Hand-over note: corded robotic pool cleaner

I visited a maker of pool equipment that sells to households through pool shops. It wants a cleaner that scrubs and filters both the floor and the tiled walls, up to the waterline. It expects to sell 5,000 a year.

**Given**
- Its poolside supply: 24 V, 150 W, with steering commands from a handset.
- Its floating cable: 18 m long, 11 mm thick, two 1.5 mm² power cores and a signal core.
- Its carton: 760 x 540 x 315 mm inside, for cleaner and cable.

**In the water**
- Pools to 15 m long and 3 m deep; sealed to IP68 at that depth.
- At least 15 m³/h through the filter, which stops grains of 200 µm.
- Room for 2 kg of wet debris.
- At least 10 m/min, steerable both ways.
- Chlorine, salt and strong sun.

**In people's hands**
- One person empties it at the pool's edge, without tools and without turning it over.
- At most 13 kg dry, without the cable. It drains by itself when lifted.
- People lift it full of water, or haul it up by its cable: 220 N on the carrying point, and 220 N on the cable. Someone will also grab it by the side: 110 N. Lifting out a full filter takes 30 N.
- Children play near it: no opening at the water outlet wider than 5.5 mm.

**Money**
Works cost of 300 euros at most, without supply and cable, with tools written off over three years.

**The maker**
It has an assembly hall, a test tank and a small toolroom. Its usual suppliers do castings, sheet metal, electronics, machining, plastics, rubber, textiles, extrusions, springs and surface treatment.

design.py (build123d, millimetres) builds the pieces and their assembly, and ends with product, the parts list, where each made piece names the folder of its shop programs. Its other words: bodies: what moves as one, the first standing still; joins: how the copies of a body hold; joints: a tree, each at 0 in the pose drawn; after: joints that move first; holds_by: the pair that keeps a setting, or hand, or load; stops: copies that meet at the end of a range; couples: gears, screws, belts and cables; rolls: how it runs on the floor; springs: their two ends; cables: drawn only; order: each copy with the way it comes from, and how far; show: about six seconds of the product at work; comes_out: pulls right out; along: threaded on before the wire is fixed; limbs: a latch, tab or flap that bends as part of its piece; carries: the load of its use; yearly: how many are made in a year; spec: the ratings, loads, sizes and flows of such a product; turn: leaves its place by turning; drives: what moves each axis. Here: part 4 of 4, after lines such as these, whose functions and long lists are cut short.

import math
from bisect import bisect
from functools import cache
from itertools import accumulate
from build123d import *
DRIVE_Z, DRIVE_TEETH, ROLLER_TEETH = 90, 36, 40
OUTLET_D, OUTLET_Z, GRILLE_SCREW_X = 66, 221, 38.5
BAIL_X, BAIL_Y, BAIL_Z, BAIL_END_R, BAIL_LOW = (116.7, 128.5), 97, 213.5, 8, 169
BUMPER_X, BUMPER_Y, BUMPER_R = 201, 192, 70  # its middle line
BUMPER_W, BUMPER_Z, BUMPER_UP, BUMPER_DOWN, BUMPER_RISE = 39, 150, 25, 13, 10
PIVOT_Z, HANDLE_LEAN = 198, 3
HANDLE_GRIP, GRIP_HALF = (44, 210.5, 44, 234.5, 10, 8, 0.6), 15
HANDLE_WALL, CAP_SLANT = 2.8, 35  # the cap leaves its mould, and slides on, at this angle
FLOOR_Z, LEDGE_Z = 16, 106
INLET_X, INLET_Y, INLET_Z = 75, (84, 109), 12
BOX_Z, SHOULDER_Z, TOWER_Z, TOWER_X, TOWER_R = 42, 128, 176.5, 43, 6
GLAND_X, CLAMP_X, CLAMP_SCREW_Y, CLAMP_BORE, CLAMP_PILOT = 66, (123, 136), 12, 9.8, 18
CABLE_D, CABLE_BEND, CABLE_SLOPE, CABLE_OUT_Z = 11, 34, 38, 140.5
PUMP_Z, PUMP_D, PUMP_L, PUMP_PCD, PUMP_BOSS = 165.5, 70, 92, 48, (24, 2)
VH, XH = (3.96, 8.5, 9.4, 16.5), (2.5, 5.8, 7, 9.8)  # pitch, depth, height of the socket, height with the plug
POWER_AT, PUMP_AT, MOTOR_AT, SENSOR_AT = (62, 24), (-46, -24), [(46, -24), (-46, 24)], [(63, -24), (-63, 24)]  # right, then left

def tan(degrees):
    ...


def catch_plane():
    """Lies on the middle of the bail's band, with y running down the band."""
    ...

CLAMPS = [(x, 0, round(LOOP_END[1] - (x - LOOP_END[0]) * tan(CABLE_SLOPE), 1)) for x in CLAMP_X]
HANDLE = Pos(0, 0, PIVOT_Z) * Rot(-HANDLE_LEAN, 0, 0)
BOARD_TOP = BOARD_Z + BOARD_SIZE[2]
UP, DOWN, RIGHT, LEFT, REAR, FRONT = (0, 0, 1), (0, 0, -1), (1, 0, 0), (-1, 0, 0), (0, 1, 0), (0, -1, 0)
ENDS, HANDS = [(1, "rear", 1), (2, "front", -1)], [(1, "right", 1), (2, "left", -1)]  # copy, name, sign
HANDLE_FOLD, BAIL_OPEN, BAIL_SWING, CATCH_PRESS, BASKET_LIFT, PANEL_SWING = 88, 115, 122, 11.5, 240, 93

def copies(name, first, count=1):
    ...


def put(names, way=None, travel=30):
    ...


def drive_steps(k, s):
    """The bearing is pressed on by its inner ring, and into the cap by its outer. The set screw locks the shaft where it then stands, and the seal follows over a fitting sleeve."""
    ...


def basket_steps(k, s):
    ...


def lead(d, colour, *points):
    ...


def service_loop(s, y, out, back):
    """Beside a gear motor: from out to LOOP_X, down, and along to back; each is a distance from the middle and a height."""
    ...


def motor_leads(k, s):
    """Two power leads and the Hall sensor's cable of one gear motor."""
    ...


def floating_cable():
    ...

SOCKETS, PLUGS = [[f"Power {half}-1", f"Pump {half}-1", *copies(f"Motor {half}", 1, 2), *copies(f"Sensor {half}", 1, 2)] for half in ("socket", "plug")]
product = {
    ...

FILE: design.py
    # 24 V, 6.25 A: from the poolside supply through two 1.5 mm2 cores of the floating cable to J1, an 8 A fuse and the shunt R18. The supply's power key is the stop, and cuts this rail.
    # At work it takes 3.5 + 2 x 0.6 = 4.7 A. The cable's 0.43 ohm leave 22 V, at which the pump turns at 2650 rpm and gives 19 m3/h. With both drives at their rating it takes 5.9 A.
    # U8 reads the whole current at R18, and U3 holds it to 6 A by chopping the pump: to 2 A while both drives are at their limit. That current also tells of obstacles.
    # 5 V, 30 mA: regulator U1 on the board, for the Hall sensors and the gate driver U7. 3.3 V, 7 mA: regulator U2, for the microcontroller U3, the accelerometer U4 and the amplifiers U8 and U9.
    # Right and left gear motor, 1.2 A, held to 2 A: bridges U5 and U6, sockets J2 and J3, a red and a black lead each.
    # Their Hall sensors: sockets J5 and J6, a grey three-core cable each, to two inputs of U3.
    # Pump motor, 3.5 A at work and 4.4 A at its rating: transistor Q1 with shunt R6 and freewheel diode, socket J4, a red and a black lead. Its current, which U9 makes 1.4 V at work, tells when it has left the water.
    # It gives its peak only in starting, before the drives do and chopped to 40 %, which takes 3.3 A from the supply.
    # Heat: the thermistor R20 under the pump motor, to U3, which stops all three motors at 70 C.
    # Commands from the handset's receiver in the supply: the cable's yellow core, J1 pin 3, to U3.
    "cables": [
        floating_cable(),
        *[lead(2.4, colour, ((GLAND_X + 3 * n, 0, SHOULDER_Z - 7), DOWN), ((GLAND_X + 3 * n, 9, DRIVE_Z + 22.5), (0, 1, -0.1)),
               *service_loop(1, 27 - 3 * n, (GLAND_X + 18, DRIVE_Z + 18), (POWER_AT[0] + 18, DRIVE_Z - 10 - 2 * n)),
               ((POWER_AT[0] + VH[0] * n, POWER_AT[1], BOARD_TOP + VH[3]), DOWN)) for n, colour in ((-1, "red"), (0, "black"), (1, "yellow"))],
        *[cable for k, _, s in HANDS for cable in motor_leads(k, s)],
        *[lead(2, colour, ((-0.8 * (PUMP_D / 2 - 0.8), -0.6 * (PUMP_D / 2 - 0.8), z), (-0.8, -0.6, 0)), *service_loop(-1, -27.5 - o, (52, DRIVE_Z + 4), (12 - PUMP_AT[0] - o, DRIVE_Z - 12)),
               ((PUMP_AT[0] + o, PUMP_AT[1], BOARD_TOP + VH[3]), DOWN)) for colour, o, z in (("red", VH[0] / 2, PUMP_Z - PUMP_L + 11), ("black", -VH[0] / 2, PUMP_Z - PUMP_L + 15))],
    ],
    "order": [
        *[step for k, _, s in HANDS for step in drive_steps(k, s)],
        {"group": "seal housing", "steps": [put("Seal housing-1"), put("Pump seal-1", DOWN), put("Pump seal-2", DOWN)]},
        {"group": "pump", "steps": [
            put(["Pump motor-1", "Pump shaft-1"]), put("@seal housing", UP, 50), put("Pump plate-1", UP, 50), put(copies("Pump screw", 1, 4), UP), put("Housing ring-1", UP, 40)]},
        {"group": "box lid", "steps": [
            put("Box lid-1"), put("Gasket-1", UP), put("Desiccant-1", UP), put("Control board-1", UP),
            put(SOCKETS, UP), put(copies("Small screw", 9, 4), UP)]},
        {"group": "open box", "steps": [
            put("Motor box-1"), put("Gland-1", UP), put("Gland nut-1", DOWN, 90), put("@pump", DOWN, 170), put(copies("Tower screw", 1, 4), DOWN, 140),
            *[step for k, _, s in HANDS for step in (put(f"@drive {k}", (s, 0, 0), 130), put(copies("Case screw", 4 * k - 3, 4), (s, 0, 0)))]]},
        # The lid is held off the open box while the leads are plugged in; their loops are tucked beside the gear motors as it closes.
        {"group": "wired lid", "steps": [put("@box lid"), put(PLUGS, UP)]},
        {"group": "motor box", "steps": [
            put("@open box"), put("@wired lid", DOWN, 120), put(copies("Case screw", 9, 16), DOWN), put("Propeller-1", UP), put("Propeller screw-1", UP), put("Shroud-1", UP),
            put(copies("Tower screw", 5, 4), UP, 40), put(copies("Cable clamp", 1, 2), UP), put(copies("Case screw", 25, 4), UP)]},
        {"group": "pivot plate 1", "steps": [put("Pivot plate-1"), put("Pivot nut-1", UP), put("Grommet-1", LEFT)]},
        {"group": "pivot plate 2", "steps": [put("Pivot plate-2"), put("Pivot nut-2", UP), put("Hole plug-1", RIGHT)]},
        {"group": "bumper", "steps": [put("Bumper top-1"), put(copies("Bumper float", 1, 2), DOWN, 50), put("Bumper bottom-1", DOWN, 50), put(copies("Case screw", 41, 8), DOWN)]},
        {"group": "hood", "steps": [put("Hood-1"), put("Grille-1", DOWN, 90), put(copies("Small screw", 13, 2), DOWN, 90)]},
        *[step for k, _, s in ENDS for step in basket_steps(k, s)],
        *[{"group": f"roller {k}", "steps": [put(f"Roller tube-{k}"), put(f"Brush-{k}", (s, 0, 0), 175), put(f"Foam ring-{k}", (s, 0, 0), 80),
                                             put(f"Roller hub-{k}", (-s, 0, 0)), put(f"Roller pulley-{k}", (s, 0, 0))]} for k, s in enumerate((1, 1, -1, -1), 1)],
        *[step for k, _, s in HANDS for step in (
            {"group": f"cap {k}", "steps": [put(f"Handle cap-{k}"), put(f"Arm inlay-{k}", (s, 0, tan(CAP_SLANT)))]},
            {"group": f"knob {k}", "steps": [put(f"Pivot pin-{k}"), put(f"Knob-{k}", (s, 0, 0)), put(f"Friction ring-{k}", (-s, 0, 0), 40)]})],
        {"group": "handle", "steps": [put("Handle frame-1"), *[step for k, _, s in HANDS for way in [(Rot(-HANDLE_LEAN, 0, 0) * Pos(s, 0, tan(CAP_SLANT))).position] for step in (
            put(f"Float-{k}", way, 90), put(f"@cap {k}", way, 110), put(copies("Handle screw", 3 * k - 2, 3), (-s, 0, 0), 40))]]},
        put("Chassis-1"), put(copies("Drain flap", 1, 2), DOWN),
        *[step for k, _, s in ENDS for step in (put(f"Centre support-{k}", (0, s, 0), 60), put(copies("Case screw", 27 + 2 * k, 2), (0, -s, 0)))],
        put("@motor box", UP, 200), put(copies("Hull screw", 1, 4), UP, 190),
        *[step for k, _, s in HANDS for step in (put(f"@pivot plate {k}", UP, 130), put(f"Pivot guide-{k}", (s, 0, 0)), put(copies("Case screw", 29 + 4 * k, 4), (s, 0, 0)))],
        put("@bumper", UP, 100), put(copies("Hull screw", 5, 4), UP, 80), put("@hood", UP, 120), put(copies("Hull screw", 9, 4), DOWN, 190),
        *[step for k, _, s in ENDS for step in (
            put(f"@basket {k}", UP, 230), {**put(f"@bail {k}", UP, 60), "turn": {"at": [0, s * BAIL_Y, BAIL_Z], "axis": [s, 0, 0], "angle": BAIL_OPEN}},
            put(f"Bail pin-{2 * k - 1}", (-s, 0, 0), 20), put(f"Bail pin-{2 * k}", (s, 0, 0), 20), put(f"Lid-{k}", UP, 80))],
        put(copies("Axle", 1, 2), RIGHT, 230),
        *[step for k, _, s in HANDS for out in [(s, 0, 0)] for step in (
            put(f"@roller {2 * k - 1}", out, 220), put(f"@roller {2 * k}", out, 220), put(copies("Idler bush", 2 * k - 1, 2), out, 50),
            put([f"Drive pulley-{k}", *copies("Idler", 2 * k - 1, 2)], out, 50), put(f"Belt-{k}", out, 50),
            put(copies("Sleeve", 3 * k - 2, 3), out), put(f"Side cover-{k}", out, 50), put(copies("Hull screw", 9 + 4 * k, 4), out))],
        put("@handle", UP, 90), *[put(f"@knob {k}", (s, 0, 0), 50) for k, _, s in HANDS],
    ],
    "show": [
        {"move": {"right drive": 400, "left drive": 400, "pump": 2880, "rear flap": 60, "front flap": 60, "handle": -25}, "seconds": 2},
        {"move": {"right drive": 0, "left drive": 0, "pump": 5760, "handle": 25}, "seconds": 2},
        {"move": {"rear flap": 0, "front flap": 0, "handle": -80, "front catch": CATCH_PRESS}, "seconds": 0.8},
        {"move": {"front bail": BAIL_OPEN}, "seconds": 0.6},
        {"move": {"front basket": 200}, "seconds": 1},
    ],
    "carries": [{"on": ["Basket-1", "Basket-2"], "newtons": 20}],
    "spec": {"size": [456, 474, 461], "grams": 11600, "volts": 24, "watts": 150, "ip": 68,
             # It is lifted out full of water by handle or bumper, or hauled by its cable, and a wet basket by its bail.
             "loads": [{"on": "Handle frame-1", "newtons": 220, "way": UP, "at": (HANDLE * Pos(0, 0, HANDLE_GRIP[1])).position},
                       {"on": "Bumper bottom-1", "newtons": 110, "way": UP, "at": [BUMPER_X, 0, BUMPER_Z + BUMPER_RISE - BUMPER_DOWN]},
                       {"on": "Cable clamp-1", "newtons": 220, "way": [1, 0, -tan(CABLE_SLOPE)], "at": CLAMPS[0]},
                       {"on": "Bail-1", "newtons": 30, "way": catch_plane().y_dir, "at": catch_plane().origin}],
             "flows": [{"of": "water", "in": [0, s * sum(INLET_Y) / 2, FLOOR_Z], "out": [0, OUTLET_D / 4, OUTLET_Z + 15], "open": {f"{end} flap": 60}} for _, end, s in ENDS]},
}
